We need a pneumatic hand rehabilitation glove for people whose hand is weak after a stroke. It opens and closes the hand for them, at home or in a clinic. Start with the left hand, adult medium to large, wrists 150 to 190 mm round. It runs off our table-top pump unit: air only, +1.5 bar to -0.8 bar, 5 L/min, through one 8 mm socket with bayonet slots for two 2.6 mm pegs, 11 mm across their ends and 3.5 mm in from the face. The glove has to sit at least 1 m from the unit.

From straight, the index, middle and ring fingers should each curl 180 degrees over their joints, and the little finger 150. I want 0.15 N m at a finger joint with the hand half closed at 1 bar, and a full open or close within 4 seconds. The thumb must come down after the fingers, not get trapped under them. A therapist must be able to leave any digit out of the exercise, on the glove itself, and those controls must survive a 50 N shove. The patient must be able to let the air out quickly with the other hand. Keep it under 220 g with its hose. Expect sweat, and two 20-minute sessions a day for two years. If the air side leaks, service should swap it without a sewing machine.

We'll make 30,000 a year, and the glove without the pump unit should cost us no more than 22 dollars. We have a machine shop, cutting and sewing, 3D printing and assembly in house. Suppliers cover sheet metal, moulded plastics and rubber, thermoforming, extrusion, die casting and pneumatic fittings. Our blow moulder runs bottle plastics only, no elastomers.

# The design

**What the hand asks of the air**

The glove must push a hand closed and pull it open from one air line. The cases that size it are 1 bar with the hand half closed (0.15 N m net), 1.5 bar for strength, -0.8 bar for opening, and 50 N on a control.

**1. Push from the back of the hand**

- A bladder in the palm opens a fist under pressure, but it could close one only by suction, at 0.8 bar, and it fills the palm.
- Cables on a 10 mm lever need 15 N for 0.15 N m. At 1 bar that is a 14 mm cylinder for each digit, plus a second cable to open it.
- A folded tube along the back of each digit does both. Pressure lengthens it and curls the finger; suction shortens it and straightens the finger.

**2. Size the tube by torque and by the next finger**

- The tube is 17.4 mm over the crests and 12 mm at the roots. At the 14.7 mm mean its area is 170 mm², so it pushes 17 N a bar.
- Its axis stands 19 mm above the wearer's joints: 17 N × 19 mm = 0.32 N m gross at 1 bar, and 0.48 at 1.5 bar.
- I estimate 0.18 N m net half closed, after the folds' own spring. With the same loss, a 13 mm mean diameter gives 0.25 gross and only 0.11 net, which is too little.
- Much larger doesn't fit: the little and ring blocks are only 18.5 mm apart across the hand.

**3. Build the tube from short sections**

- One blown tube would be simplest, but our blow moulder takes no elastomer.
- I injection-mould sections of four folds in soft polyurethane (TPU, 80 Shore A) with a 0.6 mm wall. The roots stretch from 10.8 to 16.2 mm, by half, as they strip off the core.
- A 10.9 mm spigot enters a 10.8 mm socket and is solvent-welded. A lug keeps the curve in its plane.
- Each section bends from 4 degrees over straight to 42 degrees. The long fingers have five, the little finger and thumb four.

**4. Give the thrust its own cord**

The cloth over a finger must stretch as the finger bends, so it can't also carry 26 N. A 1.2 mm polyester cord runs from the block along one flank, under the tip plate and back along the other. It lies level with the joints, and each leg carries 13 N of its 400 N strength.

**5. Holders that are sewn once and snapped often**

- A low polypropylene base is sewn to the cloth through needle grooves. The tube lies on its post and a cap snaps over both.
- Prising off the caps frees the tube, so service needs no sewing machine.
- Three bases and three caps make all 28 holders. Few moulds, used often, serve the cost aim.
- At 4 degrees over straight the plates butt, which stops the suction stroke.

**6. Cloth that stays clear of itself in a fist**

- The backs and flanks are 1 mm stretch laminate. Loops hold the finger from below, and a closed pocket holds its tip.
- The finger loops narrow from 12 mm at the seams to 7 mm underneath. With a section at 42 degrees that leaves about 0.25 mm between them; straight 12 mm loops would overlap by about 4 mm.
- At 1.5 bar the tube tries to tip its block with up to 0.48 N m, or 24 N on each of two seams 19.8 mm apart. The four finger blocks are therefore also held down by a strap across the palm.
- The straps hook anywhere on a loop-faced palm side, to suit different wrists.

**7. Hand-turned cocks, one for each digit**

- Five electric valves would add wiring, mass and cost to the hand. A cock needs none of it.
- A hard plug in a hard seat needs a very close fit from two mouldings. Here an acetal plug turns in a rubber liner, squeezed from 1.5 to 1.2 mm (20%), which takes up the tolerances.
- With a plain plug a shut digit would keep its air, and a finger could stay curled. So the plug has a pocket in its flank, 1.2 mm wide. It meets the digit's port from 44 degrees, just as the supply is shut off, and lets the air up out of the hub.
- Four cocks stand 15.5 mm apart. They are shut from 44 degrees and stop at 60, where a wing clears the next hub by 0.5 mm. The thumb's cock stands alone and turns 90.
- 50 N at a wing's tip, 13.5 mm out, puts 126 N on the stop at 5.35 mm radius. Over 7.8 mm² that is 16 MPa. The wing sees about 24 MPa where it leaves the hub.

**8. Delay the thumb without electronics**

A one-way restrictor with a 0.15 mm bleed sits in the thumb's hose. The thumb fills slowly, so it closes on the side of the fist, and it empties freely.

**9. One manifold, one hose**

- The supply enters at the rear of a 60 × 37 mm housing. A welded distributor feeds the four finger cocks, and a second hose loops round the wrist to the thumb's cock.
- All tube is 6 × 4 mm on 5.4 mm barbs. The housing pinches the two rear hoses behind a ridge, and the inlet blocks do the same to the branch tubes.
- The supply hose is about 1.2 m long. Its plug has a 7.8 mm spigot, the two pegs and an O-ring.
- That plug sits at the pump unit, where the other hand may not reach it. So a soft release plug stands in the distributor's lid, and its red tab runs out over the rear of the housing. A 2.8 mm stem grips a 2.6 mm hole: I estimate 10 N to pull it, against 0.8 N from the air at 1.5 bar.
- There is no wire on the glove.

**How each family is made**

- Hand back, thumb root, finger and thumb panels, pockets: laminate stretched over a last and trimmed.
- Straps, knuckle pieces, loops, hook tape, face label: cut on steel-rule dies, so they start flat.
- Tube sections and inlets: TPU, injection-moulded; the sections strip off a core.
- Release plug: TPU of 80 Shore A, injection-moulded.
- Bases: PP, moulded without slides. Caps: PP, with side cores for their windows.
- Housing and hose plug: ABS, moulded.
- Distributor, its lid and the thumb's cock body: glass-filled PBT, moulded. The bodies' stops take the 50 N shove, and the lid is welded to its own material.
- Plugs: acetal, moulded between jaws. Liners: pressed NBR.
- Bought: tube, restrictor, stainless E-clips for the sweat, O-ring, two 2.2 × 8 mm screws, polyester braid.

**Order of assembly**

1. Sew the knuckle panel, thumb root and straps to the hand back.
2. Sew each digit's panels and bases while its palm side is open, add loops and pocket over the cord, then sew the digit to the hand.
3. Sew on the manifold base. Weld the distributor shut, lay it in, and push on the two hoses.
4. Screw on the cover and stick the label over the screws. Push in the release plug. Fit liners, greased plugs and clips, and push the thumb's cock into its hose.
5. Weld up each tube and test it for leaks. Lay it on its posts, push on its branch tube and snap on the caps.
6. Fit the hose plug and O-ring. Try pressure, suction, each cock and the release plug.

**Check against the brief**

- Curl: met in the geometry, with 210 degrees for the three long fingers and 168 for the little finger. Whether air drives a worn hand that far is to be tested; at 1.5 bar I estimate 0.27 N m in the fist, but only 0.04 at the end of the range.
- 0.15 N m half closed at 1 bar: 0.18 estimated, to be tested. It falls to about 0.11 in the fist. For opening I estimate 0.2 N m at -0.8 bar with the finger straight, also to be tested. A strongly spastic hand is beyond this glove.
- 4 seconds: to be tested. The tubes hold about 64 mL at rest and 93 mL in the fist, and I expect two to three seconds for the fingers. The thumb's bleed adds to that: at 1.5 bar it passes at most 9 mL/s of free air into an 11 mL tube, so the close may pass 4 seconds. Before release the hole must be sized for both this and the thumb's delay.
- Thumb last: to be tested with the real bleed.
- Any digit left out: met, five cocks.
- 50 N on a control: met by calculation for a push along the turn, with about 24 MPa in the wing, where acetal yields at about 65. Other directions are to be tested, above all on the thumb's cock, which hangs in its hoses.
- Letting the air out: met by calculation. The patient pulls the release plug's tab with the other hand, and every open digit empties; a shut cock has already vented its own. At 1.5 bar the 93 mL in the tubes of a closed fist and 15 mL in the supply hose must shed 162 mL of free air. Even at the last 0.1 bar the hole passes about 0.4 L/s, of which the pump unit's 5 L/min takes 0.08, so 162 mL need about 0.5 s. The pull, and the thumb's flow back through its restrictor, are to be tested. The plug comes off in the hand, and must be pushed back before the next session.
- Under 220 g: to be weighed. Similar gloves weigh about 170 g with their hose; this one's own mass isn't known yet.
- Pump socket: met, 0.2 mm clearance on diameter, and 2.6 mm pegs, 11 mm across and 3.5 mm in.
- 1 m from the unit: met, about 1.2 m of hose.
- Wrists of 150 to 190 mm, medium to large hands: to be tested on hands. Each finger's cord has one length, so the fit from shortest to longest finger must be worked out first.
- Two years and sweat: to be tested, on the folds above all. At 8 seconds a cycle that is about 220,000 cycles, at an estimated 33% strain in the fist. The TPU grade's fatigue life and resistance to sweat must be shown.
- Service without sewing: met, the caps prise off. The manifold opens too, once the release plug is pulled, its four cock plugs are unclipped and the label is peeled off the screws.
- 30,000 a year: the processes suit it, but 23 solvent welds a glove make 690,000 a year, each a possible leak. That stays open: a trial run must show the weld's leak rate, and if it is too high, the sections must be longer and fewer.
- 22 dollars: not costed, so not shown; it needs suppliers' prices and timed sewing before moulds are ordered. The repeated holders, hand cocks and snap fits serve it; the many cloth seams work against it.

design.py (build123d, millimetres) builds the pieces and their assembly, and ends with product, the parts list, where each made piece names the folder of its shop programs. Its other words: bodies: what moves as one, the first standing still; joins: how the copies of a body hold; joints: a tree, each at 0 in the pose drawn; holds_by: the pair that keeps a setting, or hand, or load; stops: copies that meet at the end of a range; cables: drawn only; order: each copy with the way it comes from, and how far; show: about six seconds of the product at work; stands: false if it is held, hung or bolted down; mounted: what a wall, door or bench holds; tube: a soft hose that may be pinched shut; flexes: a piece that bends as the hinge; slings: cloth or cord fast to two bodies; yearly: how many are made in a year; spec: the ratings, loads, sizes and flows of such a product; drives: what moves each axis; tools: tool points with their payload. Part 1 of 2:

FILE: design.py
import functools
import math

from build123d import *


# Left glove as it is worn. The hand's frame has its origin at the middle of the manifold's front edge,
# level with the air ports: x toward the thumb, y toward the fingertips, z out of the back of the hand.
PORT_HEIGHT = 120  # over the table
DRAFT, PIN_DRAFT = 1, 0.6
LEAD_IN = 0.3
CORNER_R = 0.5  # inside corners of the mouldings

# Digits: groups of folds, middle of the inlet block, and its (spread, rise, roll). Each curls in its own plane, clear of its neighbours
DIGITS = {
    "index": (5, (44, 55, 5.5), (-15.5, 2, 3)),
    "middle": (5, (13.5, 66, 2), (-10.5, 1.5, -4)),
    "ring": (5, (-11.5, 57.5, -3), (-6.5, 4.5, -4)),
    "little": (4, (-30, 47, -7), (-1.5, -10, 2)),
    "thumb": (4, (75, 24, -49), (-38, 1, 60)),
}
EXTENSION, FLEXION = -16, 30  # of each group of folds: a long finger goes from 20 degrees over straight to a 210 degree fist

# Bellows: polyurethane of 80 Shore A (12 MPa), round at crests and roots, in the curve of the resting hand.
CREST_D, ROOT_D = 17.4, 12  # the roots stretch by half as they strip off the core
FOLDS, FOLD, LAND = 4, 3.4, 0.35
CREST_R, ROOT_R = 1, 0.4
SKIN = 0.6  # the least that fills
CURVE = 12
STUB, LAP, LAP_GRIP, LAP_LEAD = 1.3, 4.6, 0.05, 0.2  # a spigot enters the next section's socket up to its shoulder; both are sized by steel
CLOCK_W, CLOCK_L = 2, 0.8  # a lug on the shoulder and a notch in the socket keep the curve in its plane
BEAD_D, BEAD = 13.2, 1.5  # on each socket and round the closed end, caught behind a cap's wall
END_WALL = 1.2  # of the closed end and of the inlet
LAND_R = LAND / math.radians(CURVE / FOLDS)
SECTION_R = LAND_R + FOLD / 2 / math.sin(math.radians(CURVE / FOLDS / 2))
SPIGOT_R = ROOT_D / 2 - SKIN + LAP_GRIP

# Holders: a low base is sewn to the cloth, the bellows is laid on its post, and a cap snaps over both
BAND, BAND_D, BLOCK, BLOCK_R = 8, 16, 16, 1
NOSE, NOSE_D, NOSE_R = 13, 14.6, 6
CAP_WALL, WINDOW = 1.2, 12
NOTCH_D = ROOT_D - 0.5  # a cap's end walls squeeze the soft neck onto the post
DROP = 11  # from the bellows' axis to the cloth
HINGE_DROP, FINGER_DROP = 13, 19  # and to the neutral line of the cloth's back and flanks, and to the wearer's joints, 7 under the skin
FOOT, FOOT_W, TIP_TONGUE = 1.5, 17, 20  # the bases' plates
SINK = 0.2  # a base is stitched this far into the cloth
GROOVE, NEEDLE_Y, HEEL_ROW = 1.6, 4.8, 11  # needle grooves across a plate, close to its post, so that the cloth between two plates is free to stretch
STAY_Y = 12  # groove under the tip plate, into which the stay is sewn
CATCH, CATCH_W, CATCH_H = 0.6, 3.6, 1.6  # barbs on the post
FOOT_TOP = FOOT - DROP - SINK
SILL = -ROOT_D / 2 - CATCH_H
ARCH_R = SECTION_R + BAND / 2 / math.tan(math.radians(CURVE / 2))  # through the middles of the bands
LEG = (ARCH_R - HINGE_DROP) * math.tan(math.radians(CURVE / 2))  # from the middle of a band to its hinge
PLATE_END = LEG + (HINGE_DROP + FOOT_TOP) * math.tan(math.radians((CURVE + EXTENSION) / 2))  # under suction two plates butt at the end of the range, with the stay taut below them

# Air line
TUBE_D, TUBE_BORE = 6, 4
PASSAGE = 2.2
BARB_NECK, BARB_PITCH, SHANK_D, BARB_D = 2.6, 3.2, 4.6, 5.4  # hose tails for 6 x 4 tube
TUBE_RIDGES, HOSE_RIDGES = 2, 3  # on the tails of the branch tubes, and of the long hoses
BARB, HOSE_BARB = (BARB_NECK + ridges * BARB_PITCH for ridges in (TUBE_RIDGES, HOSE_RIDGES))
CUFF_D, PINCH_D, PINCH_AT = 7, 6.4, 5.2  # the manifold's halves and the inlet blocks pinch the swollen tube between its first two ridges
TUBE_GRIP = 0.2  # a tube is stretched from 4 to 5.4 over its barb, and drawn with only this much of it
CHOKE_D, CHOKE_L = 4.4, 6  # check valve with a bleed, in the thumb's loop

# Cocks: a greased plug turns in a rubber liner, whose squeeze of 20% seals it and keeps its setting
COCK_PITCH, COCK_Y = 15.5, 4
COCK_X = [(k - 1.5) * COCK_PITCH for k in range(4)]
BARREL_D, BARREL_TOP, BARREL_FOOT, BARREL_DRAFT = 12.6, 10, -4, 0.8
SEAT_D, SEAT_FLOOR = 8.8, -2.8  # the barrel's bore at the port
LINER_D, LINER_BORE, LINER_PORT = 9, 6, 2.6  # before it is fitted
LINER_SWELL, LIP_D = 1, 7.2  # it grows this much under the squeeze, and a lip of the plug then holds it down
GLAND_TOP = 6  # round the lip it has room to bulge: the gland is 77% full, and 82% with a liner 0.1 over on both faces
KEY_W, KEY_R = 1.4, 3.9  # ribs that clock the liner
PLUG_D, PLUG_END, PLUG_CORE_D, PLUG_WEB = 6.4, -6.1, 3, 2.4
CLIP_BORE, CLIP_D, CLIP, CLIP_MOUTH, CLIP_GROOVE = 5, 11, 0.7, 4.2, 0.8  # E-clip DIN 6799-5 under the barrel
RUN, END_PLAY = 0.3, 0.15
VENT_W, VENT = 1.2, 1.3  # pocket in the plug's flank, and its depth: from 44 degrees it joins the digit's port to the open hub
HUB_D, HUB_HOLE, HANDLE, WING_W, HANDLE_TOP, HANDLE_R = 10.5, 5, 27, 4.6, 15, 1
WING_WALL = 1.5
LUG_ANGLE, LUG_H, LUG_R = 34, 5, 6.5  # bears 50 N on a wing's tip
ROW_TURN = 60  # shut from 44 degrees; at 65 a wing would strike the next handle
THUMB_TURN = 90
THUMB_COCK_AT, THUMB_COCK_ANGLES = (55, -19, -44), (-8, 0, 110)

# Manifold
CASE_W, CASE_L, CASE_TOP, CASE_WALL = 60, 37, 8, 1.6
CASE_FOOT = BARREL_FOOT - CASE_WALL
REAR_R, FRONT_R, EDGE_R = 9, 2, 0.8
CLEAR = 0.2
HOSE_X, HOSE_Y = 18, PINCH_AT - CASE_L
LABEL, LABEL_RIM, LABEL_FRONT = 0.3, 1.3, 3.5
CHANNEL, CHANNEL_WALL, CHANNEL_TOP = 4, 1.4, 3
GALLERY_Y, GALLERY_W, WEB_W, WEB_NOTCH = -6, 55, 7, 9
LID, LID_SHEAR, LID_GRIP, LID_PILOT = 1.2, 1, 0.15, 0.5  # shear joint for the ultrasonic weld: 1 deep, 0.3 tight across
PAD_Y, PAD_L = -22, 12
SCREW_AT = [(-7, -22), (7, -22)]  # under the label
SCREW_D, SCREW_L, SCREW_POINT, SCREW_HEAD_D, SCREW_HEAD_H = 2.2, 8, 1.8, 4.2, 1.8
BOSS_D, BOSS_TOP, PILOT_D, PILOT_END = 4.8, 4, 1.7, -3.6
WELL_D, WELL_WALL, WELL_SKIRT = 4.8, 1.3, 1
SCREW_SEAT = BOSS_TOP + WELL_WALL
STITCH_D, STITCH_AT, STITCH_PITCH = 1.5, (7, -22), (6, 18)
RELEASE_AT = (HOSE_X, -12)  # quick release, over the channel's leg and clear of the cocks' wings
RELEASE_BORE, RELEASE_D, RELEASE_NECK, RELEASE_EXIT = 2.6, 2.8, 4.2, 5  # the lid's hole, the stem that grips it, and the neck in the cover's hole
RELEASE_TAB = (8, 38, 1.5)

# Hoses leave their barbs straight and sag toward these points
HOSE_LEAD = 22
THUMB_LOOP = [(10, -100, 2), (44, -110, -42)]  # behind the wrist
SUPPLY_HOSE = [(-26, -110, 6), (-52, -115, -20), (-60, -110, -90)]  # down to the table
COIL_AT, COIL_R, COIL_PITCH, COIL_TURNS, COIL_START = (10, -120), 35, 6.5, 4.25, 45  # the rest of the 1.2 m supply hose
GRIP_W, GRIP_L, GRIP_R, GRIP_WALL, GRIP_PIPE_D, FLANGE_D = 20, 12, 4, 2, 6.4, 14  # hose plug
SPIGOT_D, SPIGOT_L, SPIGOT_BORE = 8 - CLEAR, 13, 3.2  # for the pump unit's 8 mm bayonet socket
PEG_D, PEG_SPAN, PEG_Y = 2.6, 11, 3.5  # the bayonet's pegs
RING_BORE, RING_CORD, GROOVE_W, GROOVE_Y = 5.5, 1.5, 2, 9.5
HOSE_PLUG_AT, HOSE_PLUG_TURN = (72, -88, FLANGE_D / 2 - PORT_HEIGHT), -20

# Cloth: foam laminate, loop-faced and firm on the hand. On a digit it stretches as the skin under it does: 1 N a mm for each group of folds, and by 80% at most.
HAND_CLOTH, STRAP_CLOTH, FINGER_CLOTH, LOOP_CLOTH, HOOK_TAPE = 3, 2, 1, 1.5, 1
CREASE_R = 1.5
NARROW_W, WIDE_W, STRIP_END_W, HEEL, HEEL_CORNER = 18, 30, 14, 23, 3  # knuckle strips
FINGER_W, THUMB_W, SHOULDER_R = 22, 25, 5  # a panel runs down both flanks to the level of the joints
PANEL_LAP, JOGGLE = 3, 3.3  # at its edge a panel runs this far past the middle of a band; the next lies under it, and rises from here to the needle groove
FINGER_LOOP, THUMB_RING = (FINGER_W, 12, 7), (THUMB_W, 11, 6)  # palm side: span, and width at the seams and under the finger, where they stay apart in the fist
POCKET_REAR = 4  # the pocket under the fingertip begins this far behind the last band
STAY_D = 1.2  # braided polyester, 400 N, in the flatlock seam that butts loops and pocket to both flanks; it is cut to be taut at the end of extension
STAY_HEEL = (7, -HEEL_ROW, -DROP - FINGER_CLOTH - HAND_CLOTH - STAY_D / 2)  # where its ends are tacked, under the block's rear seam
FLAT_LEG = (ARCH_R - DROP - FINGER_CLOTH - CREASE_R) * math.tan(math.radians(CURVE / 2))  # from the middle of a band to the crease in a strip
RIM_R = ARCH_R - FINGER_DROP
CHORD = Pos(0, 0, -FINGER_DROP) * Rot(CURVE / 2, 0, 0)  # the plane of a panel's edges, from the band ahead
# The knuckle panel carries the hand's cloth on under the blocks' front seams: its crease, its slope toward the thumb,
# the angle and radius by which it falls to the ring finger, and the corners of each side from the crease outward
KNUCKLE_X, KNUCKLE_Z, KNUCKLE_SLOPE, KNUCKLE_CREASE, KNUCKLE_R = 5, -10.8, 6, 8, 3
KNUCKLE_SIDES = [(0, 19), (3, 21), (20, 18), (32, 11), (51, 6), (54, 0)], [(0, 19), (5, 12), (21, 13), (24, 10), (24, 0)]
WRIST = [(-28, -29.5), (-22.7, -14.4), (-9.2, -6), (7, -5.4), (23.2, -6), (36.7, -14.4), (42, -29.5), (36.7, -44.5), (23.2, -53), (7, -53.5), (-9.2, -53), (-22.7, -44.5)]
HAND_ROWS = [
    (-42, WRIST), (-24, WRIST), (-6, WRIST),
    (14, [(-33.5, -29), (-27, -16.5), (-12, -12), (9, -8), (26.5, -7), (39.5, -14), (44.5, -35.5), (51, -54.5), (37.5, -65), (8, -57.5), (-9, -53), (-27, -43)]),
    (32, [(-42.5, -29), (-35, -17.5), (-15.5, -17), (10, -11.5), (30.5, -7), (46, -12.5), (55.5, -37), (70, -63), (50.5, -76.5), (13, -63), (-11, -56), (-32.5, -44.5)]),
    (48, [(-46.5, -30.5), (-37.5, -20.5), (-19, -19), (9, -11.5), (34, -7.5), (55, -9.5), (68, -36.5), (81.5, -66.5), (56.5, -80), (18, -66.5), (-13, -58), (-38, -47)]),
    (64, [(-50, -32.5), (-39, -24), (-19, -19.5), (8, -10.5), (37.5, -7.5), (64, -8.5), (81, -36.5), (91.5, -68.5), (61.5, -83), (22.5, -70.5), (-14.5, -59.5), (-42.5, -49.5)]),
]
CUFF_Y, KNUCKLE_Y, RIM_Z = -38, 59, -29.5
THENAR_X, THENAR_Y = -22, 40
# Width, straight run, inside radius, wrap, length of hook tape, middle of the curve, its (spread, rise, roll)
WRIST_BAND = (34, 24, 24, 120, 22, (-3.8, -21, -30.3), (0, 0, 0))
PALM_STRAP = (20, 36, 21, 100, 22, (-12.5, 15.5, -31), (18.5, 2, 21))
# The knuckle strap crosses the palm under the four blocks and holds them down; it hooks onto a flap that is sewn in under the index finger's block
KNUCKLE_STRAP = (20, 52, 16, 140, 22, (-31, 46, -36), (5, 0, -7))
KNUCKLE_FLAP, FLAP_SPAN = (20, 28, 14, 190), 72
PULL_TAB, TAB_R, PATCH_RIM = 20, 8, 1


def posed(at, angles):
    spread, rise, roll = angles
    return Pos(*at) * Rot(0, 0, spread) * Rot(rise, 0, 0) * Rot(0, roll, 0)


def arched(radius, angle):
    """Along a digit's curve, whose centre lies that far toward the palm."""
    return Pos(0, 0, -radius) * Rot(-angle, 0, 0) * Pos(0, 0, radius)


def across(place):
    """The plane square to a place's y axis, facing the wrist."""
    return Plane(place * Plane.XZ.location)


HAND = Pos(0, 0, PORT_HEIGHT)
THUMB_COCK = posed(THUMB_COCK_AT, THUMB_COCK_ANGLES)
HOSE_PLUG = Pos(*HOSE_PLUG_AT) * Rot(0, 0, HOSE_PLUG_TURN)
COCKS = {**{digit: Pos(x, COCK_Y, 0) for digit, x in zip(("little", "ring", "middle", "index"), COCK_X)}, "thumb": THUMB_COCK}
BACK = Rot(0, 0, 180)
THUMB_INLET = THUMB_COCK * Pos(0, -BARREL_D / 2, 0) * BACK
INLET_BARB = Pos(0, PINCH_AT - BLOCK / 2, 0) * BACK
SUPPLY_BARB, LOOP_BARB = (Pos(side * HOSE_X, HOSE_Y, 0) * BACK for side in (-1, 1))


def block_place(digit):
    return posed(*DIGITS[digit][1:])


def station(digit, k):
    """The middle of a digit's k-th band; 0 is the front half of its inlet block."""
    return block_place(digit) * Pos(0, (BLOCK - BAND) / 2, 0) * arched(ARCH_R, k * CURVE)


def chord_place(digit, k):
    """Of the k-th panel, and of the pocket under the last."""
    return station(digit, k) * CHORD


def strap_place(strap):
    return posed(*strap[5:])


def patch_place(strap):
    """The middle of the hook tape, which ends where the pull tab begins."""
    return strap_place(strap) * Pos(strap[1] - strap[4] / 2, 0, -strap[2])


def flap_place():
    return strap_place(KNUCKLE_STRAP) * Pos(FLAP_SPAN, 0, KNUCKLE_FLAP[2] + STRAP_CLOTH + HOOK_TAPE - KNUCKLE_STRAP[2]) * BACK


def passage(x, start, end, diameter=PASSAGE):
    with BuildPart() as bore:
        with Locations((x, (start + end) / 2, 0)):
            Cylinder(diameter / 2, abs(end - start), rotation=(90, 0, 0))
    return bore.part


def cored(x, tip, face, diameter=PASSAGE):
    """The hole of a core pin along y: of that diameter at the pin's tip, and wider toward the face where it draws out."""
    with BuildPart() as bore:
        with BuildSketch(Plane((x, tip, 0), z_dir=(0, face - tip, 0))):
            Circle(diameter / 2)
        extrude(amount=abs(face - tip), taper=-PIN_DRAFT)
    return bore.part


def turned(*corners):
    """A solid about the y axis, from the corners (radius, y) of its outline."""
    with BuildPart() as part:
        with BuildSketch():
            Polygon((0, corners[0][1]), *corners, (0, corners[-1][1]), align=None)
        revolve(axis=Axis.Y)
    return part.part


def barb_outline(ridges):
    """Corners (radius, y) of a hose tail, from behind its first ridge to its tip."""
    corners = [(radius, BARB_NECK + k * BARB_PITCH - back) for k in range(ridges) for radius, back in ((SHANK_D / 2, LEAD_IN), (BARB_D / 2, 0))]
    return corners + [(TUBE_BORE / 2, BARB_NECK + ridges * BARB_PITCH)]


@functools.cache
def barb(ridges=TUBE_RIDGES):
    """A hose tail along +y from the origin, without its passage; its root runs on behind."""
    return turned((SHANK_D / 2, -1), *barb_outline(ridges))


# ---------------------------------------------------------------- bellows
def fold_form(inset):
    """One fold as a solid, that far inside its outer face, with half a bent land on each side."""
    root, crest = Vector(ROOT_D / 2 + ROOT_R, FOLD / 2), Vector(CREST_D / 2 - CREST_R, 0)
    flank = math.atan2(FOLD / 2, crest.X - root.X) - math.asin((ROOT_R + CREST_R) / (crest - root).length)
    outward, radius = Vector(math.sin(flank), math.cos(flank)), ROOT_D / 2 - inset
    heel, shoulder = root - outward * (ROOT_R + inset), crest + outward * (CREST_R - inset)
    with BuildPart() as fold:
        with BuildSketch():
            with BuildLine() as profile:
                RadiusArc((radius, FOLD / 2), heel, -ROOT_R - inset)
                Polyline(heel, shoulder)
                Line((0, FOLD / 2), (radius, FOLD / 2))
                mirror(profile.line, about=Plane.XZ)
                ThreePointArc(shoulder, (CREST_D / 2 - inset, 0), (shoulder.X, -shoulder.Y))
                Line((0, -FOLD / 2), (0, FOLD / 2))
            make_face()
        revolve(axis=Axis.Y)
        for end in (-1, 1):
            with BuildSketch(Plane.XZ.offset(-end * FOLD / 2)):
                Circle(radius)
            revolve(axis=Axis((0, end * FOLD / 2, -LAND_R), (-end, 0, 0)), revolution_arc=CURVE / FOLDS / 2)
    return fold.part


NEXT_BAND = arched(ARCH_R, CURVE)  # a section is built about the band behind it
MOUTH, CAUGHT = STUB - BAND / 2, BAND / 2 - CAP_WALL - CLEAR / 2  # along a band: the socket's mouth, and the room inside its walls


def fold_place(k):
    fold_r = LAND_R + FOLD / 2 / math.tan(math.radians(CURVE / FOLDS / 2))
    return Pos(0, BAND / 2, 0) * arched(SECTION_R, (k + 0.5) * CURVE / FOLDS) * Pos(0, 0, fold_r - SECTION_R)


def bead(rear, front):
    """Flat underneath, where the neck lies on its post."""
    with BuildPart() as ring:
        add(turned((BEAD_D / 2, rear), (BEAD_D / 2, front)))
        split(bisect_by=Plane.XY.offset(-ROOT_D / 2 - LAP_GRIP))
    return ring.part


def clock(grown):
    """The lug on a shoulder; grown, the notch in a socket."""
    with BuildPart() as lug:
        with Locations((SPIGOT_R - SKIN, MOUTH, 0)):
            Box(2 * SKIN + grown, CLOCK_L + grown, CLOCK_W + grown, align=(Align.MIN, Align.MIN, Align.CENTER))
        if not grown:
            add(turned((ROOT_D / 2, MOUTH), (ROOT_D / 2, MOUTH + CLOCK_L)), mode=Mode.INTERSECT)
    return lug.part


def spigot(rear):
    """A neck from y = rear, its shoulder and lug, and the spigot with its lead-in."""
    with BuildPart() as part:
        add(turned((ROOT_D / 2, rear), (ROOT_D / 2, MOUTH), (SPIGOT_R, MOUTH), (SPIGOT_R, MOUTH + LAP - 4 * LAP_LEAD), (SPIGOT_R - LAP_LEAD, MOUTH + LAP)))
        add(clock(0))
    return part.part


def bellows_outside(closed):
    with BuildPart() as form:
        with Locations([fold_place(k) for k in range(FOLDS)]):
            add(fold_form(0))
        add([turned((ROOT_D / 2, MOUTH), (ROOT_D / 2, BAND / 2)), bead(CAUGHT - BEAD, CAUGHT)])
        add(clock(CLEAR), mode=Mode.SUBTRACT)
        with Locations(NEXT_BAND):
            add([turned((ROOT_D / 2, -BAND / 2), (ROOT_D / 2, CAUGHT)), bead(-CAUGHT, CAUGHT)] if closed else spigot(-BAND / 2))
    return form.part


def bellows_room(closed):
    """The air's room, which runs on past the open ends; the socket has a lead-in."""
    bore, throat = ROOT_D / 2 - SKIN, SPIGOT_R - SKIN
    with BuildPart() as room:
        with Locations([fold_place(k) for k in range(FOLDS)]):
            add(fold_form(SKIN))
        add(turned((bore + LAP_LEAD, MOUTH - 1), (bore + LAP_LEAD, MOUTH), (bore, MOUTH + 2 * LAP_LEAD), (bore, BAND / 2)))
        front = [(bore, CAUGHT - END_WALL - CORNER_R), (bore - CORNER_R, CAUGHT - END_WALL)] if closed else [(throat, MOUTH - SKIN), (throat, MOUTH + LAP + 2)]
        with Locations(NEXT_BAND):
            add(turned((bore, -BAND / 2), *front))
    return room.part


def bellows_section(closed):
    with BuildPart() as bellows:
        add(bellows_outside(closed))
        add(bellows_room(closed), mode=Mode.SUBTRACT)
    return bellows.part


def make_bellows():
    return bellows_section(False)


def make_tip_bellows():
    return bellows_section(True)


def make_bellows_inlet():
    """Polyurethane of 60 Shore D, about the middle of its block."""
    shift = (BLOCK - BAND) / 2
    with BuildPart() as inlet:
        with Locations((0, shift, 0)):
            add(spigot(MOUTH - END_WALL))
        add(passage(0, INLET_BARB.position.Y, shift + MOUTH - END_WALL / 2, TUBE_D))
        with Locations(INLET_BARB):
            add(barb())
        add(cored(0, shift + MOUTH, shift + MOUTH + LAP, 2 * (SPIGOT_R - END_WALL)), mode=Mode.SUBTRACT)
        add(passage(0, shift, INLET_BARB.position.Y - BARB), mode=Mode.SUBTRACT)
    return inlet.part


# ---------------------------------------------------------------- holders
def arch_outline(diameter):
    """A round top about the bellows' axis, on drafted legs that end just over the base's plate."""
    rim = FOOT_TOP + CLEAR / 2
    shoulder = Vector(diameter / 2, 0).rotate(Axis.Z, DRAFT)
    foot = shoulder.X + (shoulder.Y - rim) * math.tan(math.radians(DRAFT))
    with BuildSketch() as arch:
        with BuildLine():
            ThreePointArc(shoulder, (0, diameter / 2), (-shoulder.X, shoulder.Y))
            Polyline((-shoulder.X, shoulder.Y), (-foot, rim), (foot, rim), shoulder)
        make_face()
    return arch.sketch


def arch_form(diameter, rear, front):
    """An arch as a solid along y, whose end faces are drafted."""
    with BuildPart() as form:
        extrude(Plane.XZ.offset(1 - rear) * arch_outline(diameter), amount=rear - front - 2)
        for y, end in ((rear, -1), (front, 1)):
            split(bisect_by=Plane((0, y, FOOT_TOP), z_dir=Vector(0, end, 0).rotate(Axis.X, end * DRAFT / 2)), keep=Keep.BOTTOM)
    return form.part


def band_form(inset):
    with BuildPart() as form:
        add(arch_form(BAND_D - 2 * inset, inset - BAND / 2, BAND / 2 - inset))
        fillet([e for e in form.edges() if e.bounding_box().size.Z > 1], CORNER_R)
    return form.part


def nose_form(inset):
    with BuildPart() as form:
        add(arch_form(NOSE_D - 2 * inset, BAND / 2 - CAP_WALL / 2 + inset / 2, BAND / 2 + NOSE - inset))
        fillet(form.faces().sort_by(Axis.Y)[-1].edges().sort_by(Axis.Z)[1:], NOSE_R - inset)
    return form.part


def block_form(inset):
    rim = FOOT_TOP + CLEAR / 2
    with BuildPart() as form:
        with BuildSketch(Plane.XY.offset(rim)):
            RectangleRounded(BLOCK - 2 * inset, BLOCK - 2 * inset, max(BLOCK_R - inset, CORNER_R))
        extrude(amount=BLOCK / 2 - inset - rim, taper=DRAFT / 2)
        fillet(form.faces().sort_by(Axis.Z)[-1].edges(), BLOCK_R * 0.6 if not inset else CORNER_R / 2)
    return form.part


def cap_window(width, top):
    """Through a cap's side wall, toward +x; its sill catches under the post's barb."""
    with BuildPart() as window:
        with BuildSketch(Plane.YZ.offset(BAND_D / 2 - 2 * CAP_WALL)):
            with Locations((0, SILL - CLEAR / 2)):
                RectangleRounded(width, top - SILL + CLEAR / 2, LEAD_IN, align=(Align.CENTER, Align.MIN))
        extrude(amount=BAND_D + BLOCK)
    return window.part


BAND_WINDOW, BLOCK_WINDOW = (CATCH_W + 4 * CLEAR, CLEAR - ROOT_D / 2), (WINDOW + 2 * CLEAR, WINDOW / 2)


def cap(outside, hollows, length, notches, window):
    """A shell that is open below, with a notch of its own width in the rear wall, and in the front wall if there are two."""
    with BuildPart() as part:
        add(outside)
        add(hollows, mode=Mode.SUBTRACT)
        for end, diameter in zip((-1, 1), notches):
            extrude(Plane.XZ * arch_outline(diameter), amount=-end * (length / 2 + CORNER_R), mode=Mode.SUBTRACT)
        with PolarLocations(0, 2):
            add(cap_window(*window), mode=Mode.SUBTRACT)
    return part.part


def make_finger_band():
    return cap(band_form(0), [band_form(CAP_WALL)], BAND, (NOTCH_D, NOTCH_D), BAND_WINDOW)


def make_tip_cap():
    return cap([band_form(0), nose_form(0)], [band_form(CAP_WALL), nose_form(CAP_WALL)], BAND, (NOTCH_D,), BAND_WINDOW)


def make_inlet_block():
    return cap(block_form(0), [block_form(CAP_WALL)], BLOCK, (PINCH_D, NOTCH_D), BLOCK_WINDOW)


def base(rear, front, grooves, cap_length):
    """A plate with needle grooves, and a cored post that fills its cap from wall to wall, with a barb each side for each band's length."""
    length, half = cap_length - 2 * (CAP_WALL + CLEAR / 2), BAND_D / 2 - CAP_WALL - CLEAR / 2
    count = round(cap_length / BAND)
    with BuildPart() as part:
        with BuildSketch(Plane.YZ):
            with Locations((rear, FOOT_TOP - FOOT)):
                Rectangle(front - rear, FOOT, align=Align.MIN)
            with Locations([(y, FOOT_TOP) for y in grooves]):
                Circle(GROOVE / 2, mode=Mode.SUBTRACT)
        extrude(amount=FOOT_W / 2, both=True, taper=PIN_DRAFT)
        with BuildSketch(Plane.YZ):
            with Locations((0, -ROOT_D / 2)):
                Rectangle(length, -ROOT_D / 2 - FOOT_TOP + FOOT / 2, align=(Align.CENTER, Align.MAX))
        extrude(amount=half, both=True, taper=PIN_DRAFT)
        for side in (-1, 1):
            with BuildSketch(Plane.YZ.offset(side * CAP_WALL / 2)):
                with Locations((0, (SILL + FOOT_TOP) / 2)), GridLocations((length - CAP_WALL) / count, 0, count, 1):
                    RectangleRounded((length - CAP_WALL) / count - CAP_WALL, SILL - FOOT_TOP - 2 * LEAD_IN, CORNER_R)
            extrude(amount=side * half, taper=-PIN_DRAFT, mode=Mode.SUBTRACT)
        for k in range(count):
            with BuildSketch(Plane.XZ.offset((k + 0.5 - count / 2) * BAND)):
                reach, top = half + CLEAR / 2 + CATCH, -ROOT_D / 2 - CLEAR / 2
                Polygon((half - CATCH, SILL), (reach, SILL), (reach, SILL + LEAD_IN), (half, top), (half - CATCH, top), align=None)
                mirror(about=Plane.YZ)
            extrude(amount=CATCH_W / 2, both=True)
    return part.part


def make_band_base():
    return base(-PLATE_END, PLATE_END, (-NEEDLE_Y, NEEDLE_Y), BAND)


def make_block_base():
    shift = (BLOCK - BAND) / 2
    return base(-PLATE_END - shift, PLATE_END + shift, (-HEEL_ROW, NEEDLE_Y + shift), BLOCK)


def make_tip_plate():
    """It runs on over the fingernail, and hands the thrust to the stay in its groove."""
    with BuildPart() as plate:
        add(base(-PLATE_END, TIP_TONGUE, (-NEEDLE_Y, NEEDLE_Y), BAND))
        with BuildSketch(Plane.XY.offset(-DROP - FOOT)):
            with Locations((0, TIP_TONGUE - LEAD_IN)):
                RectangleRounded(FOOT_W + 2 * CLEAR, 3 * TIP_TONGUE, FOOT_W / 2, align=(Align.CENTER, Align.MAX))
        extrude(amount=DROP, mode=Mode.INTERSECT)
        with Locations((0, STAY_Y, FOOT_TOP - FOOT)):
            Cylinder(GROOVE / 2, FOOT_W + 1, rotation=(0, 90, 0), mode=Mode.SUBTRACT)
    return plate.part


# ---------------------------------------------------------------- cocks and manifold
def seat_radius(z):
    return SEAT_D / 2 + z * math.tan(math.radians(BARREL_DRAFT))


def sector(radius, start, end):
    """A sector about the origin, between two angles under 180 degrees apart."""
    with BuildSketch() as wedge:
        Polygon((0, 0), *[tuple(Vector(BARREL_D, 0).rotate(Axis.Z, a))[:2] for a in (start, (start + end) / 2, end)], align=None)
        Circle(radius, mode=Mode.INTERSECT)
    return wedge.sketch


def barrel():
    with BuildPart() as part:
        for height in (BARREL_TOP, BARREL_FOOT):
            with BuildSketch():
                Circle(BARREL_D / 2)
            extrude(amount=height, taper=BARREL_DRAFT)
    return part.part


def keys(grown):
    """Two ribs that stand on the seat's floor, square to the ports."""
    with BuildPart() as ribs:
        with PolarLocations(KEY_R, 2), Locations((0, 0, BARREL_FOOT)):
            Box(BARREL_D / 2 - KEY_R, KEY_W + grown, grown - BARREL_FOOT, align=(Align.MIN, Align.CENTER, Align.MIN))
    return ribs.part


def barrel_room(turn):
    """The seat over a floor that the plug's stem passes, and the notch in the rim in which its lug travels from open to shut."""
    hole, edge = (PLUG_D + RUN) / 2, BARREL_TOP - LEAD_IN
    with BuildPart() as room:
        with BuildSketch(Plane.XZ):
            Polygon((0, BARREL_FOOT), (hole, BARREL_FOOT), (hole, SEAT_FLOOR - LEAD_IN), (hole + LEAD_IN, SEAT_FLOOR), (seat_radius(SEAT_FLOOR), SEAT_FLOOR),
                    (seat_radius(edge), edge), (seat_radius(edge) + LEAD_IN, BARREL_TOP), (0, BARREL_TOP), align=None)
        revolve(axis=Axis.Z)
        add(keys(0), mode=Mode.SUBTRACT)
        extrude(Plane.XY.offset(BARREL_TOP) * sector(BARREL_D / 2 + LEAD_IN, 90 - LUG_ANGLE / 2, 90 + LUG_ANGLE / 2 + turn), amount=-LUG_H - END_PLAY, taper=DRAFT)
    return room.part


def make_cock_liner():
    with BuildPart() as liner:
        Cylinder(LINER_D / 2, -2 * SEAT_FLOOR)
        Cylinder(LINER_BORE / 2, -2 * SEAT_FLOOR, mode=Mode.SUBTRACT)
        chamfer(liner.edges().filter_by(GeomType.CIRCLE), LEAD_IN)
        add([keys(CLEAR), passage(0, -LINER_D, LINER_D, LINER_PORT)], mode=Mode.SUBTRACT)
    return liner.part


def make_cock_plug():
    under, shoulder = BARREL_TOP + END_PLAY, BARREL_FOOT - END_PLAY
    step, collar = LINER_SWELL - SEAT_FLOOR, shoulder - CLIP_GROOVE
    with BuildPart() as plug:
        with BuildSketch(Plane.XY.offset(under)):
            SlotOverall(HANDLE, WING_W, rotation=90)
        extrude(amount=HANDLE_TOP - under, taper=DRAFT)
        with BuildSketch(Plane.XY.offset(under)):
            Circle(HUB_D / 2)
        extrude(amount=HANDLE_TOP - under, taper=DRAFT)
        fillet([e for e in plug.edges() if e.bounding_box().size.Z > 1 and abs(e.center().Y) < HUB_D / 2 and abs(e.center().X) < WING_W], WING_W / 2)
        fillet(plug.faces().sort_by(Axis.Z)[-1].edges(), HANDLE_R)
        with BuildSketch(Plane.XY.offset(under)):
            with GridLocations(0, HANDLE / 2 - WING_WALL + LUG_R + LEAD_IN, 1, 2):
                SlotOverall(HANDLE / 2 - WING_WALL - LUG_R - LEAD_IN, WING_W - 2 * WING_WALL, rotation=90)
        extrude(amount=HANDLE_TOP - under - WING_WALL, taper=DRAFT, mode=Mode.SUBTRACT)
        with BuildSketch(Plane.XZ):
            Polygon((0, PLUG_END), (PLUG_D / 2 - LEAD_IN, PLUG_END), (PLUG_D / 2, PLUG_END + 2 * LEAD_IN), (PLUG_D / 2, collar), (CLIP_BORE / 2, collar),
                    (CLIP_BORE / 2, shoulder), (PLUG_D / 2 - LEAD_IN, shoulder), (PLUG_D / 2, shoulder + 2 * LEAD_IN), (PLUG_D / 2, step),
                    (LIP_D / 2, step), (LIP_D / 2, GLAND_TOP), (seat_radius(GLAND_TOP) - RUN / 2, GLAND_TOP), (seat_radius(under) - RUN / 2, under), (0, under), align=None)
        revolve(axis=Axis.Z)
        extrude(Plane.XY.offset(under) * sector(LUG_R, 90 - LUG_ANGLE / 2, 90 + LUG_ANGLE / 2), amount=-LUG_H, taper=DRAFT)
        for face, floor, diameter in ((HANDLE_TOP, PLUG_WEB, HUB_HOLE), (PLUG_END, -PLUG_WEB, PLUG_CORE_D)):
            with BuildSketch(Plane.XY.offset(face)):
                Circle(diameter / 2)
            extrude(amount=floor - face, taper=DRAFT, mode=Mode.SUBTRACT)
        fillet(plug.faces().sort_by(Axis.Z)[-1].inner_wires()[0].edges(), HANDLE_R / 2)
        add(passage(0, -BARREL_D / 2, BARREL_D / 2), mode=Mode.SUBTRACT)
        with BuildSketch(Plane.YZ.offset(PLUG_D / 2 - VENT)):  # the vent breaks into the hub's hole above the web
            with Locations((0, -PASSAGE / 2)):
                Rectangle(VENT_W, step - LEAD_IN + PASSAGE / 2, align=Align.MIN)
        extrude(amount=2 * VENT, taper=-PIN_DRAFT, mode=Mode.SUBTRACT)
    return plug.part


def make_cock_clip():
    with BuildPart() as clip:
        with BuildSketch():
            Circle(CLIP_D / 2)
            Circle(CLIP_BORE / 2, mode=Mode.SUBTRACT)
            Rectangle(CLIP_D, CLIP_MOUTH, align=(Align.MIN, Align.CENTER), mode=Mode.SUBTRACT)
        extrude(amount=CLIP)
    return clip.part


def make_thumb_cock():
    with BuildPart() as cock:
        add(barrel())
        with Locations(Pos(0, BARREL_D / 2, 0), Pos(0, -BARREL_D / 2, 0) * BACK):
            add(barb())
        add([barrel_room(THUMB_TURN), *[cored(0, 0, end * (BARREL_D / 2 + BARB)) for end in (-1, 1)]], mode=Mode.SUBTRACT)
    return cock.part


def channel_plan(wall):
    """The air channel, grown by a wall: a gallery behind the cocks, and a leg back to each hose."""
    width = CHANNEL + 2 * wall
    rear = HOSE_Y + CHANNEL_WALL - wall
    with BuildSketch() as plan:
        with Locations((0, GALLERY_Y)):
            Rectangle(GALLERY_W + 2 * (wall - CHANNEL_WALL), width)
        with Locations([(side * HOSE_X, (GALLERY_Y + rear) / 2) for side in (-1, 1)]):
            Rectangle(width, GALLERY_Y - rear)
        fillet(plan.vertices(), CHANNEL_WALL / 2)
    return plan.sketch


def make_distributor():
    with BuildPart() as channel:
        extrude(Plane.XY.offset(CHANNEL_TOP) * channel_plan(0), amount=BARREL_FOOT + CHANNEL_WALL - CHANNEL_TOP, taper=DRAFT)
        fillet(channel.faces().sort_by(Axis.Z)[0].edges(), CORNER_R)
    with BuildPart() as part:
        for height in (CHANNEL_TOP, BARREL_FOOT):
            extrude(channel_plan(CHANNEL_WALL), amount=height, taper=DRAFT)
        fillet(part.faces().sort_by(Axis.Z)[0].edges(), CORNER_R)
        for height in (CHANNEL_TOP, BARREL_FOOT):
            with BuildSketch():
                with Locations([(x, (GALLERY_Y + COCK_Y) / 2) for x in COCK_X]):
                    Rectangle(WEB_W, COCK_Y - GALLERY_Y)
            extrude(amount=height, taper=DRAFT)
        with Locations([(x, COCK_Y) for x in COCK_X]):
            add(barrel())
        with Locations([(x, COCK_Y + BARREL_D / 2) for x in COCK_X]):
            add(barb())
        with Locations(SUPPLY_BARB, LOOP_BARB):
            add(barb(HOSE_RIDGES))
        add([cored(x, HOSE_Y + CHANNEL, HOSE_Y - HOSE_BARB) for x in (-HOSE_X, HOSE_X)], mode=Mode.SUBTRACT)
        add(channel.part, mode=Mode.SUBTRACT)
        with Locations([(x, COCK_Y) for x in COCK_X]):
            add(barrel_room(ROW_TURN), mode=Mode.SUBTRACT)
        add([cored(x, GALLERY_Y + 1, COCK_Y + BARREL_D / 2 + BARB) for x in COCK_X], mode=Mode.SUBTRACT)
    return part.part


def make_distributor_lid():
    with BuildPart() as lid:
        extrude(channel_plan(CHANNEL_WALL), amount=LID, taper=DRAFT)
        extrude(channel_plan(LID_GRIP), amount=-LID_SHEAR, taper=DRAFT)
        extrude(Plane.XY.offset(-LID_SHEAR) * channel_plan(-CLEAR / 2), amount=-LID_PILOT, taper=10 * DRAFT)
        with BuildSketch(Plane.XY.offset(LID)):
            with Locations(RELEASE_AT):
                Circle(RELEASE_BORE / 2)
        extrude(amount=-LID - LID_SHEAR - 1, taper=PIN_DRAFT, mode=Mode.SUBTRACT)
    return lid.part


def case_plan(inset, front=None):
    front = inset if front is None else front
    with BuildSketch() as plan:
        with Locations((0, -front)):
            Rectangle(CASE_W - 2 * inset, CASE_L - inset - front, align=(Align.CENTER, Align.MAX))
        fillet(plan.vertices().group_by(Axis.Y)[0], REAR_R - inset)
        fillet(plan.vertices().group_by(Axis.Y)[-1], max(FRONT_R - inset, EDGE_R))
    return plan.sketch


def case_form(height):
    """A half of the housing as a solid, from the level of the ports, scalloped round the barrels."""
    with BuildPart() as form:
        extrude(case_plan(0), amount=height, taper=DRAFT)
        fillet(form.faces().sort_by(Axis.Z)[-1 if height > 0 else 0].edges(), EDGE_R)
        with BuildSketch():
            with Locations([(x, COCK_Y) for x in COCK_X]):
                Circle(BARREL_D / 2 + CLEAR)
        extrude(amount=height, taper=-DRAFT, mode=Mode.SUBTRACT)
    return form.part


def case_half(height):
    """The same hollowed, and notched for the distributor's webs and to pinch the two hoses."""
    room = height - math.copysign(CASE_WALL, height)
    with BuildPart() as hollow:
        extrude(case_plan(CASE_WALL), amount=room, taper=DRAFT)
        fillet(hollow.faces().sort_by(Axis.Z)[-1 if height > 0 else 0].edges(), CORNER_R)
    with BuildPart() as half:
        add(case_form(height))
        add(hollow.part, mode=Mode.SUBTRACT)
        with BuildSketch():
            with Locations([(x, 0) for x in COCK_X]):
                Rectangle(WEB_NOTCH, 3 * CASE_WALL)
        extrude(amount=room, taper=DRAFT, mode=Mode.SUBTRACT)
        add([passage(x, -CASE_L - 1, -CASE_L + 2 * CASE_WALL, PINCH_D) for x in (-HOSE_X, HOSE_X)], mode=Mode.SUBTRACT)
    return half.part


def make_manifold_base():
    with BuildPart() as base:
        add(case_half(CASE_FOOT))
        with BuildSketch(Plane.XY.offset(BOSS_TOP)):
            with Locations(SCREW_AT):
                Circle(BOSS_D / 2)
        extrude(amount=BARREL_FOOT - BOSS_TOP, taper=-DRAFT)
        with Locations([(x, y, BOSS_TOP) for x, y in SCREW_AT]):
            CounterSinkHole(PILOT_D / 2, PILOT_D / 2 + LEAD_IN, BOSS_TOP - PILOT_END, 90)
        with BuildSketch(Plane.XY.offset(CASE_FOOT)):
            with Locations(STITCH_AT), GridLocations(*STITCH_PITCH, 4, 2):
                Circle(STITCH_D / 2)
        extrude(amount=CASE_WALL, mode=Mode.SUBTRACT)
    return base.part


def make_manifold_cover():
    ceiling = CASE_TOP - CASE_WALL
    with BuildPart() as cover:
        add(case_half(CASE_TOP))
        with BuildSketch(Plane.XY.offset(ceiling)):
            with Locations(SCREW_AT):
                Circle(WELL_D / 2 + WELL_WALL)
        extrude(amount=BOSS_TOP - WELL_SKIRT - ceiling, taper=DRAFT)
        with BuildSketch(Plane.XY.offset(ceiling)):  # pads that hold the distributor down
            with Locations([(side * HOSE_X, PAD_Y) for side in (-1, 1)]):
                SlotOverall(PAD_L, CASE_WALL * 0.6, rotation=90)
            with Locations((0, GALLERY_Y)):
                SlotOverall(2 * HOSE_X, CASE_WALL * 0.6)
        extrude(amount=CHANNEL_TOP + LID - ceiling, taper=DRAFT)
        with BuildSketch(Plane.XY.offset(BOSS_TOP)):
            with Locations(SCREW_AT):
                Circle((BOSS_D + CLEAR) / 2)
        extrude(amount=-WELL_SKIRT, taper=-10 * DRAFT, mode=Mode.SUBTRACT)
        with Locations([(x, y, CASE_TOP) for x, y in SCREW_AT]):
            CounterBoreHole((SCREW_D + CLEAR) / 2, WELL_D / 2, CASE_TOP - SCREW_SEAT)
        extrude(Plane.XY.offset(CASE_TOP) * case_plan(LABEL_RIM - CLEAR, LABEL_FRONT - CLEAR), amount=-LABEL, mode=Mode.SUBTRACT)
        with BuildSketch(Plane.XY.offset(CASE_TOP)):
            with Locations(RELEASE_AT):
                Circle(RELEASE_EXIT / 2)
        extrude(amount=-2 * CASE_WALL, taper=DRAFT, mode=Mode.SUBTRACT)
    return cover.part


def make_face_label():
    with BuildPart() as label:
        extrude(case_plan(LABEL_RIM, LABEL_FRONT), amount=LABEL)
        with Locations(RELEASE_AT):
            Cylinder(RELEASE_EXIT / 2, 3 * LABEL, mode=Mode.SUBTRACT)
    return label.part


def make_release_plug():
    """From the label's face: a stem down through the cover into the lid's hole, and a tab that runs out over the housing's rear."""
    width, length, thickness = RELEASE_TAB
    lid_top = CHANNEL_TOP + LID - CASE_TOP
    tip = lid_top - LID - LID_SHEAR
    with BuildPart() as plug:
        with BuildSketch():
            with Locations((0, (width - length) / 2)):
                SlotOverall(length, width, rotation=90)
        extrude(amount=thickness)
        with BuildSketch(Plane.XZ):
            Polygon((0, thickness / 2), (RELEASE_NECK / 2, thickness / 2), (RELEASE_NECK / 2, lid_top + CLEAR), (RELEASE_D / 2, lid_top + CLEAR),
                    (RELEASE_D / 2, tip + 2 * LEAD_IN), (RELEASE_D / 2 - LEAD_IN, tip), (0, tip), align=None)
        revolve(axis=Axis.Z)
    return plug.part


def make_cover_screw():
    with BuildPart() as screw:
        Cylinder(SCREW_HEAD_D / 2, SCREW_HEAD_H, align=(Align.CENTER, Align.CENTER, Align.MIN))
        fillet(screw.edges().sort_by(Axis.Z)[-1], SCREW_HEAD_H / 2)
        Cylinder(SCREW_D / 2, SCREW_L - SCREW_POINT, align=(Align.CENTER, Align.CENTER, Align.MAX))
        with Locations((0, 0, SCREW_POINT - SCREW_L)):
            Cone(SCREW_D / 10, SCREW_D / 2, SCREW_POINT, align=(Align.CENTER, Align.CENTER, Align.MAX))
    return screw.part


# ---------------------------------------------------------------- tubes and hose plug
def cuff(ridges):
    """A tube's end, swollen over its barb."""
    *inside, tip = barb_outline(ridges)
    wall, crest = (TUBE_D - TUBE_BORE) / 2, inside[-1][1]
    with BuildPart() as swelling:
        with BuildSketch():
            with BuildLine():
                Polyline((CUFF_D / 2, BARB_NECK), (SHANK_D / 2 + wall, LEAD_IN), (SHANK_D / 2 - TUBE_GRIP, LEAD_IN), *[(r - TUBE_GRIP, y) for r, y in inside], tip, (TUBE_D / 2, tip[1]))
                TangentArc((CUFF_D / 2, crest), (TUBE_D / 2, tip[1]), tangent=(0, 1))
                Line((CUFF_D / 2, BARB_NECK), (CUFF_D / 2, crest))
            make_face()
        revolve(axis=Axis.Y)
    return swelling.part


def tube(start, end, ridges=(TUBE_RIDGES, TUBE_RIDGES), through=(), coil=None):
    """6 x 4 tube from one barb to another; each barb stands along +y of its place."""
    tips = [Plane(place * Pos(0, BARB_NECK + count * BARB_PITCH, 0)) for place, count in zip((start, end), ridges)]
    with BuildPart() as hose:
        with BuildLine() as route:
            lead = min((tips[1].origin - tips[0].origin).length * 0.4, HOSE_LEAD)
            first, last = ((tip.origin, tip.origin + tip.y_dir * lead) for tip in tips)
            if coil:
                Bezier(*first, *through, coil @ 0 - (coil % 0) * lead, coil @ 0)
                add(coil)
                Bezier(coil @ 1, coil @ 1 + (coil % 1) * lead, *reversed(last))
            else:
                Bezier(*first, *through, *reversed(last))
        for diameter, mode in ((TUBE_D, Mode.ADD), (TUBE_BORE, Mode.SUBTRACT)):
            with BuildSketch(across(tips[0].location)):
                Circle(diameter / 2)
            sweep(path=route.line, mode=mode)
        for place, count in zip((start, end), ridges):
            with Locations(place):
                add(cuff(count))
    return hose.part


def branch_tube(digit):
    return tube(COCKS[digit] * Pos(0, BARREL_D / 2, 0), block_place(digit) * INLET_BARB)


def make_index_tube():
    return branch_tube("index")


def make_middle_tube():
    return branch_tube("middle")


def make_ring_tube():
    return branch_tube("ring")


def make_little_tube():
    return branch_tube("little")


def make_thumb_tube():
    return branch_tube("thumb")


def make_thumb_loop():
    return tube(LOOP_BARB, THUMB_INLET, (HOSE_RIDGES, TUBE_RIDGES), THUMB_LOOP)


def make_thumb_choke():
    """Its flap and bleed aren't drawn"""
    with BuildPart() as choke:
        with Locations((0, CHOKE_L / 2, 0)):
            Cylinder(CHOKE_D / 2, CHOKE_L, rotation=(90, 0, 0))
        chamfer(choke.edges().filter_by(GeomType.CIRCLE), LEAD_IN)
        add(passage(0, 0, CHOKE_L), mode=Mode.SUBTRACT)
    return choke.part


def make_supply_hose():
    height = COIL_PITCH * COIL_TURNS
    coil = Pos(*COIL_AT, height + TUBE_D / 2 - PORT_HEIGHT) * Rot(0, 0, COIL_START) * Helix(COIL_PITCH, height, COIL_R, direction=(0, 0, -1), lefthand=True)
    return tube(SUPPLY_BARB, HOSE_PLUG * Pos(0, -GRIP_L, 0) * BACK, (HOSE_RIDGES, HOSE_RIDGES), SUPPLY_HOSE, coil)


def make_hose_plug():
    """The spigot points along +y from the face that stops against the pump unit."""
    groove = (GROOVE_Y - GROOVE_W / 2, GROOVE_Y + GROOVE_W / 2)
    with BuildPart() as plug:
        with BuildSketch():
            Polygon((0, -GRIP_L), (GRIP_PIPE_D / 2, -GRIP_L), (GRIP_PIPE_D / 2, -GRIP_WALL), (FLANGE_D / 2, CLEAR - GRIP_WALL), (FLANGE_D / 2, -CLEAR),
                    (SPIGOT_D / 2, 0), (SPIGOT_D / 2, groove[0]), (RING_BORE / 2, groove[0]), (RING_BORE / 2, groove[1]), (SPIGOT_D / 2, groove[1]),
                    (SPIGOT_D / 2, SPIGOT_L - 2 * LEAD_IN), (SPIGOT_D / 2 - 2 * LEAD_IN, SPIGOT_L), (0, SPIGOT_L), align=None)
        revolve(axis=Axis.Y)
        with BuildSketch():
            with Locations((0, -GRIP_L / 2)):
                RectangleRounded(GRIP_W, GRIP_L - GRIP_WALL, GRIP_R)
        extrude(amount=GRIP_WALL / 2, both=True, taper=DRAFT)
        with Locations((0, PEG_Y, 0)):
            Cylinder(PEG_D / 2, PEG_SPAN, rotation=(0, 90, 0))
        with Locations(Pos(0, -GRIP_L, 0) * BACK):
            add(barb(HOSE_RIDGES))
        with BuildSketch(Plane.XZ.offset(-SPIGOT_L)):
            Circle(SPIGOT_BORE / 2)
        extrude(amount=SPIGOT_L + GRIP_L / 2, taper=DRAFT, mode=Mode.SUBTRACT)
        add(cored(0, -GRIP_L / 2, -GRIP_L - HOSE_BARB), mode=Mode.SUBTRACT)
    return plug.part


def make_o_ring():
    with BuildPart() as ring:
        Torus((RING_BORE + RING_CORD) / 2, RING_CORD / 2)
    return ring.part


# ---------------------------------------------------------------- cloth
@functools.cache
def hand_form(inset):
    """The hand as a solid, that far inside the outer face of its cloth."""
    steps = list(range(2 * len(WRIST) + 1))
    curves = [Edge.make_spline([Vector(x, y, z) for x, z in row], periodic=True, parameters=steps[::2]).geom_adaptor() for y, row in HAND_ROWS]
    sections = []
    for k, curve in enumerate(curves):
        before, after = curves[max(k - 1, 0)], curves[min(k + 1, len(curves) - 1)]
        spots = []
        for t in steps[:-1]:
            way, flare = Vector(curve.DN(t, 1)).normalized(), Vector(after.Value(t)) - Vector(before.Value(t))
            inward = Vector(way.Z, 0, -way.X)
            spots.append(Vector(curve.Value(t)) + inward * inset * math.hypot(1, flare.dot(inward) / flare.Y))
        sections.append(Wire([Edge.make_spline(spots, periodic=True, parameters=steps)]))
    return Solid.make_loft(sections)


def hand_cloth(low, high):
    """What lies of the hand's cloth between two corners."""
    with BuildPart() as cloth:
        add(hand_form(0))
        with Locations(low):
            Box(*(Vector(high) - Vector(low)), align=Align.MIN, mode=Mode.INTERSECT)
        add(hand_form(HAND_CLOTH), mode=Mode.SUBTRACT)
    return cloth.part


def make_hand_back():
    return hand_cloth((-PORT_HEIGHT, CUFF_Y, RIM_Z), (PORT_HEIGHT, KNUCKLE_Y, 0))


def make_thumb_root():
    return hand_cloth((THENAR_X, CUFF_Y, -PORT_HEIGHT), (PORT_HEIGHT, THENAR_Y, RIM_Z))


def strap(sizes):
    """A strap about its curve's axis: the curve round the hand's edge, a straight run under the hand, and a tab to pull it by."""
    width, run, radius, wrap = sizes[:4]
    with BuildPart() as part:
        with BuildSketch(Plane.XY.offset(-radius)) as plan:
            Rectangle(run + PULL_TAB, width, align=(Align.MIN, Align.CENTER))
            fillet(plan.vertices().group_by(Axis.X)[-1], TAB_R)
        extrude(amount=-STRAP_CLOTH)
        revolve(part.faces().sort_by(Axis.X)[0], axis=Axis.Y, revolution_arc=wrap)
    return part.part


def make_wrist_band():
    return strap(WRIST_BAND)


def make_palm_strap():
    return strap(PALM_STRAP)


def make_knuckle_strap():
    return strap(KNUCKLE_STRAP)


def make_knuckle_flap():
    return strap(KNUCKLE_FLAP)


def hook_tape(sizes):
    with BuildPart() as patch:
        Box(sizes[4], sizes[0] - 2 * PATCH_RIM, HOOK_TAPE, align=(Align.CENTER, Align.CENTER, Align.MIN))
    return patch.part


def make_wrist_hook_tape():
    return hook_tape(WRIST_BAND)


def make_palm_hook_tape():
    return hook_tape(PALM_STRAP)

def make_knuckle_panel():
    """About its crease, at the hand back's edge; its upper face is z = 0 on the thumb's side."""
    crease = Axis((0, 0, -HAND_CLOTH - KNUCKLE_R), (0, -1, 0))
    with BuildPart() as cloth:
        for side, corners, fall in zip((1, -1), KNUCKLE_SIDES, (0, KNUCKLE_CREASE)):
            with BuildSketch(Plane(Pos(crease.position) * Rot(0, -fall, 0) * Pos(-crease.position))):
                Polygon((0, 0), *[(side * x, y) for x, y in corners], align=None)
            extrude(amount=HAND_CLOTH, dir=Vector(0, 0, -1).rotate(Axis.Y, -fall))
        with BuildSketch(Plane.YZ):
            Rectangle(KNUCKLE_SIDES[0][0][1], HAND_CLOTH, align=(Align.MIN, Align.MAX))
        revolve(axis=crease, revolution_arc=KNUCKLE_CREASE)
    return cloth.part


def strip_outline(width):
    """Two lists of corners (x, y) on the +x side: about the block's front half, and about the first band."""
    return ([(NARROW_W / 2 - HEEL_CORNER, -HEEL), (NARROW_W / 2, HEEL_CORNER - HEEL), (width / 2, -BAND / 2), (width / 2, FLAT_LEG)],
            [(width / 2, -FLAT_LEG), (width / 2, -NEEDLE_Y), (STRIP_END_W / 2, PANEL_LAP)])


def knuckle_strip(width):
    """It lies flat under two bases and is creased between them; about the first band."""
    with BuildPart() as cloth:
        for place, side in zip((arched(ARCH_R, -CURVE), Location()), strip_outline(width)):
            with BuildSketch(Plane(place).offset(-DROP)):
                Polygon(*side, *[(-x, y) for x, y in reversed(side)], align=None)
            extrude(amount=-FINGER_CLOTH)
        with BuildSketch(Plane.XZ.offset(FLAT_LEG)):
            with Locations((0, -DROP)):
                Rectangle(width, FINGER_CLOTH, align=(Align.CENTER, Align.MAX))
        revolve(axis=Axis((0, -FLAT_LEG, -DROP - FINGER_CLOTH - CREASE_R), (1, 0, 0)), revolution_arc=CURVE)
    return cloth.part


def make_wide_knuckle_strip():
    return knuckle_strip(WIDE_W)


def make_narrow_knuckle_strip():
    return knuckle_strip(NARROW_W)


def digit_section(width, inset):
    """Across a digit's back, that far inside its cloth, about the bellows' axis; the flanks run on below the joints."""
    with BuildSketch() as section:
        with Locations((0, -DROP - inset)):
            Rectangle(width - 2 * inset, 2 * (FINGER_DROP - DROP) - inset, align=(Align.CENTER, Align.MAX))
        fillet(section.vertices().group_by(Axis.Y)[-1], SHOULDER_R - inset)
    return section.sketch


def digit_form(width, inset, closed):
    """A length of a digit as a solid, about the plane of its panel's edges: stepped down at the rear, and rounded at the front if it is closed."""
    ahead = CHORD.inverse()
    centre = Axis((ahead * Pos(0, 0, -ARCH_R)).position, (-1, 0, 0))
    ramp = [math.degrees((y + inset / 3) / (ARCH_R - DROP)) - CURVE for y in (JOGGLE, NEEDLE_Y)]
    low, high = (across(ahead * arched(ARCH_R, angle)) * digit_section(width, depth) for angle, depth in zip(ramp, (inset + FINGER_CLOTH, inset)))
    with BuildPart() as form:
        loft([low, high], ruled=True)
        revolve(low, axis=centre.reverse(), revolution_arc=CURVE / 2)
        revolve(high, axis=centre, revolution_arc=(0 if closed else CURVE / 2) - ramp[1])
        if closed:
            round_end = ahead * Pos(0, TIP_TONGUE - width / 2, 0)
            extrude(across(ahead) * digit_section(width, inset), amount=width / 2 - TIP_TONGUE)
            half = digit_section(width, inset).split(Plane.YZ)
            revolve(across(round_end) * half, axis=Plane(round_end).location.z_axis, revolution_arc=180)
    return form.part


def finger_panel(width, closed=False):
    rear = 2 * RIM_R * math.sin(math.radians(CURVE / 2)) + PANEL_LAP
    with BuildPart() as cloth:
        add(digit_form(width, 0, closed))
        with Locations((0, -rear, 0)):
            Box(2 * width, rear + (2 * TIP_TONGUE if closed else PANEL_LAP), FINGER_DROP, align=(Align.CENTER, Align.MIN, Align.MIN), mode=Mode.INTERSECT)
        add(digit_form(width, FINGER_CLOTH, closed), mode=Mode.SUBTRACT)
    return cloth.part


def make_finger_panel():
    return finger_panel(FINGER_W)


def make_thumb_panel():
    return finger_panel(THUMB_W)


def make_finger_end_panel():
    return finger_panel(FINGER_W, True)


def make_thumb_end_panel():
    return finger_panel(THUMB_W, True)


def pocket_form(width, inset):
    """A fingertip as a solid, that far inside its pocket."""
    with BuildPart() as form:
        with BuildSketch():
            with Locations((0, TIP_TONGUE - width)):
                SlotCenterToCenter(width, width - 2 * inset, rotation=90)
            split(bisect_by=Plane.YZ)
        revolve(axis=Axis.Y)
    return form.part


def pocket(width):
    with BuildPart() as cloth:
        add(pocket_form(width, 0))
        with Locations((0, -POCKET_REAR, 0)):
            Box(2 * width, 2 * TIP_TONGUE, width, align=(Align.CENTER, Align.MIN, Align.MAX), mode=Mode.INTERSECT)
        add(pocket_form(width, LOOP_CLOTH), mode=Mode.SUBTRACT)
    return cloth.part


def make_finger_pocket():
    return pocket(FINGER_W)


def make_thumb_pocket():
    return pocket(THUMB_W)


def loop(span, width, waist):
    """Half a ring under the finger, from seam to seam."""
    with BuildPart() as cloth:
        with BuildSketch(Plane.YZ):
            Polygon((-width / 2, 0), (-waist / 2, -span / 2), (waist / 2, -span / 2), (width / 2, 0), align=None)
        extrude(amount=span / 2, both=True)
        Cylinder(span / 2, width, rotation=(90, 0, 0), mode=Mode.INTERSECT)
        Cylinder(span / 2 - LOOP_CLOTH, width, rotation=(90, 0, 0), mode=Mode.SUBTRACT)
    return cloth.part


def make_finger_loop():
    return loop(*FINGER_LOOP)


def make_thumb_ring():
    return loop(*THUMB_RING)


# ---------------------------------------------------------------- places of the copies
FINGERS = ["little", "ring", "middle", "index"]
SECTIONS = [(digit, k) for digit, sizes in DIGITS.items() for k in range(1, sizes[0] + 1)]
BANDS = [(digit, k) for digit, k in SECTIONS if k < DIGITS[digit][0]]
TIPS = [(digit, sizes[0]) for digit, sizes in DIGITS.items()]
# The first band stands over the knuckle, where the palm is in the way; every later one has a loop under it
FINGER_LOOPS, THUMB_RINGS = ([(digit, k) for digit, k in BANDS if k > 1 and digit in digits] for digits in (FINGERS, ["thumb"]))
FINGER_TIPS, THUMB_TIP = TIPS[:-1], TIPS[-1]
WIDE, NARROW = ["index", "middle", "thumb"], ["ring", "little"]
UNDER_BAND = Pos(0, 0, -FINGER_DROP)
IN_GROOVE = Pos(0, 0, BARREL_FOOT - END_PLAY - (CLIP_GROOVE + CLIP) / 2) * Rot(0, 0, -90)

if __name__ == "__main__":
    bellows, tip_bellows, bellows_inlet = make_bellows(), make_tip_bellows(), make_bellows_inlet()
    block_base, band_base, tip_plate = make_block_base(), make_band_base(), make_tip_plate()
    inlet_block, finger_band, tip_cap = make_inlet_block(), make_finger_band(), make_tip_cap()
    wide_strip, narrow_strip = make_wide_knuckle_strip(), make_narrow_knuckle_strip()
    panel, end_panel, finger_loop, finger_pocket = make_finger_panel(), make_finger_end_panel(), make_finger_loop(), make_finger_pocket()
    thumb_panel, thumb_ring, palm_hook_tape = make_thumb_panel(), make_thumb_ring(), make_palm_hook_tape()
    cock_liner, cock_plug, cock_clip, screw = make_cock_liner(), make_cock_plug(), make_cock_clip(), make_cover_screw()
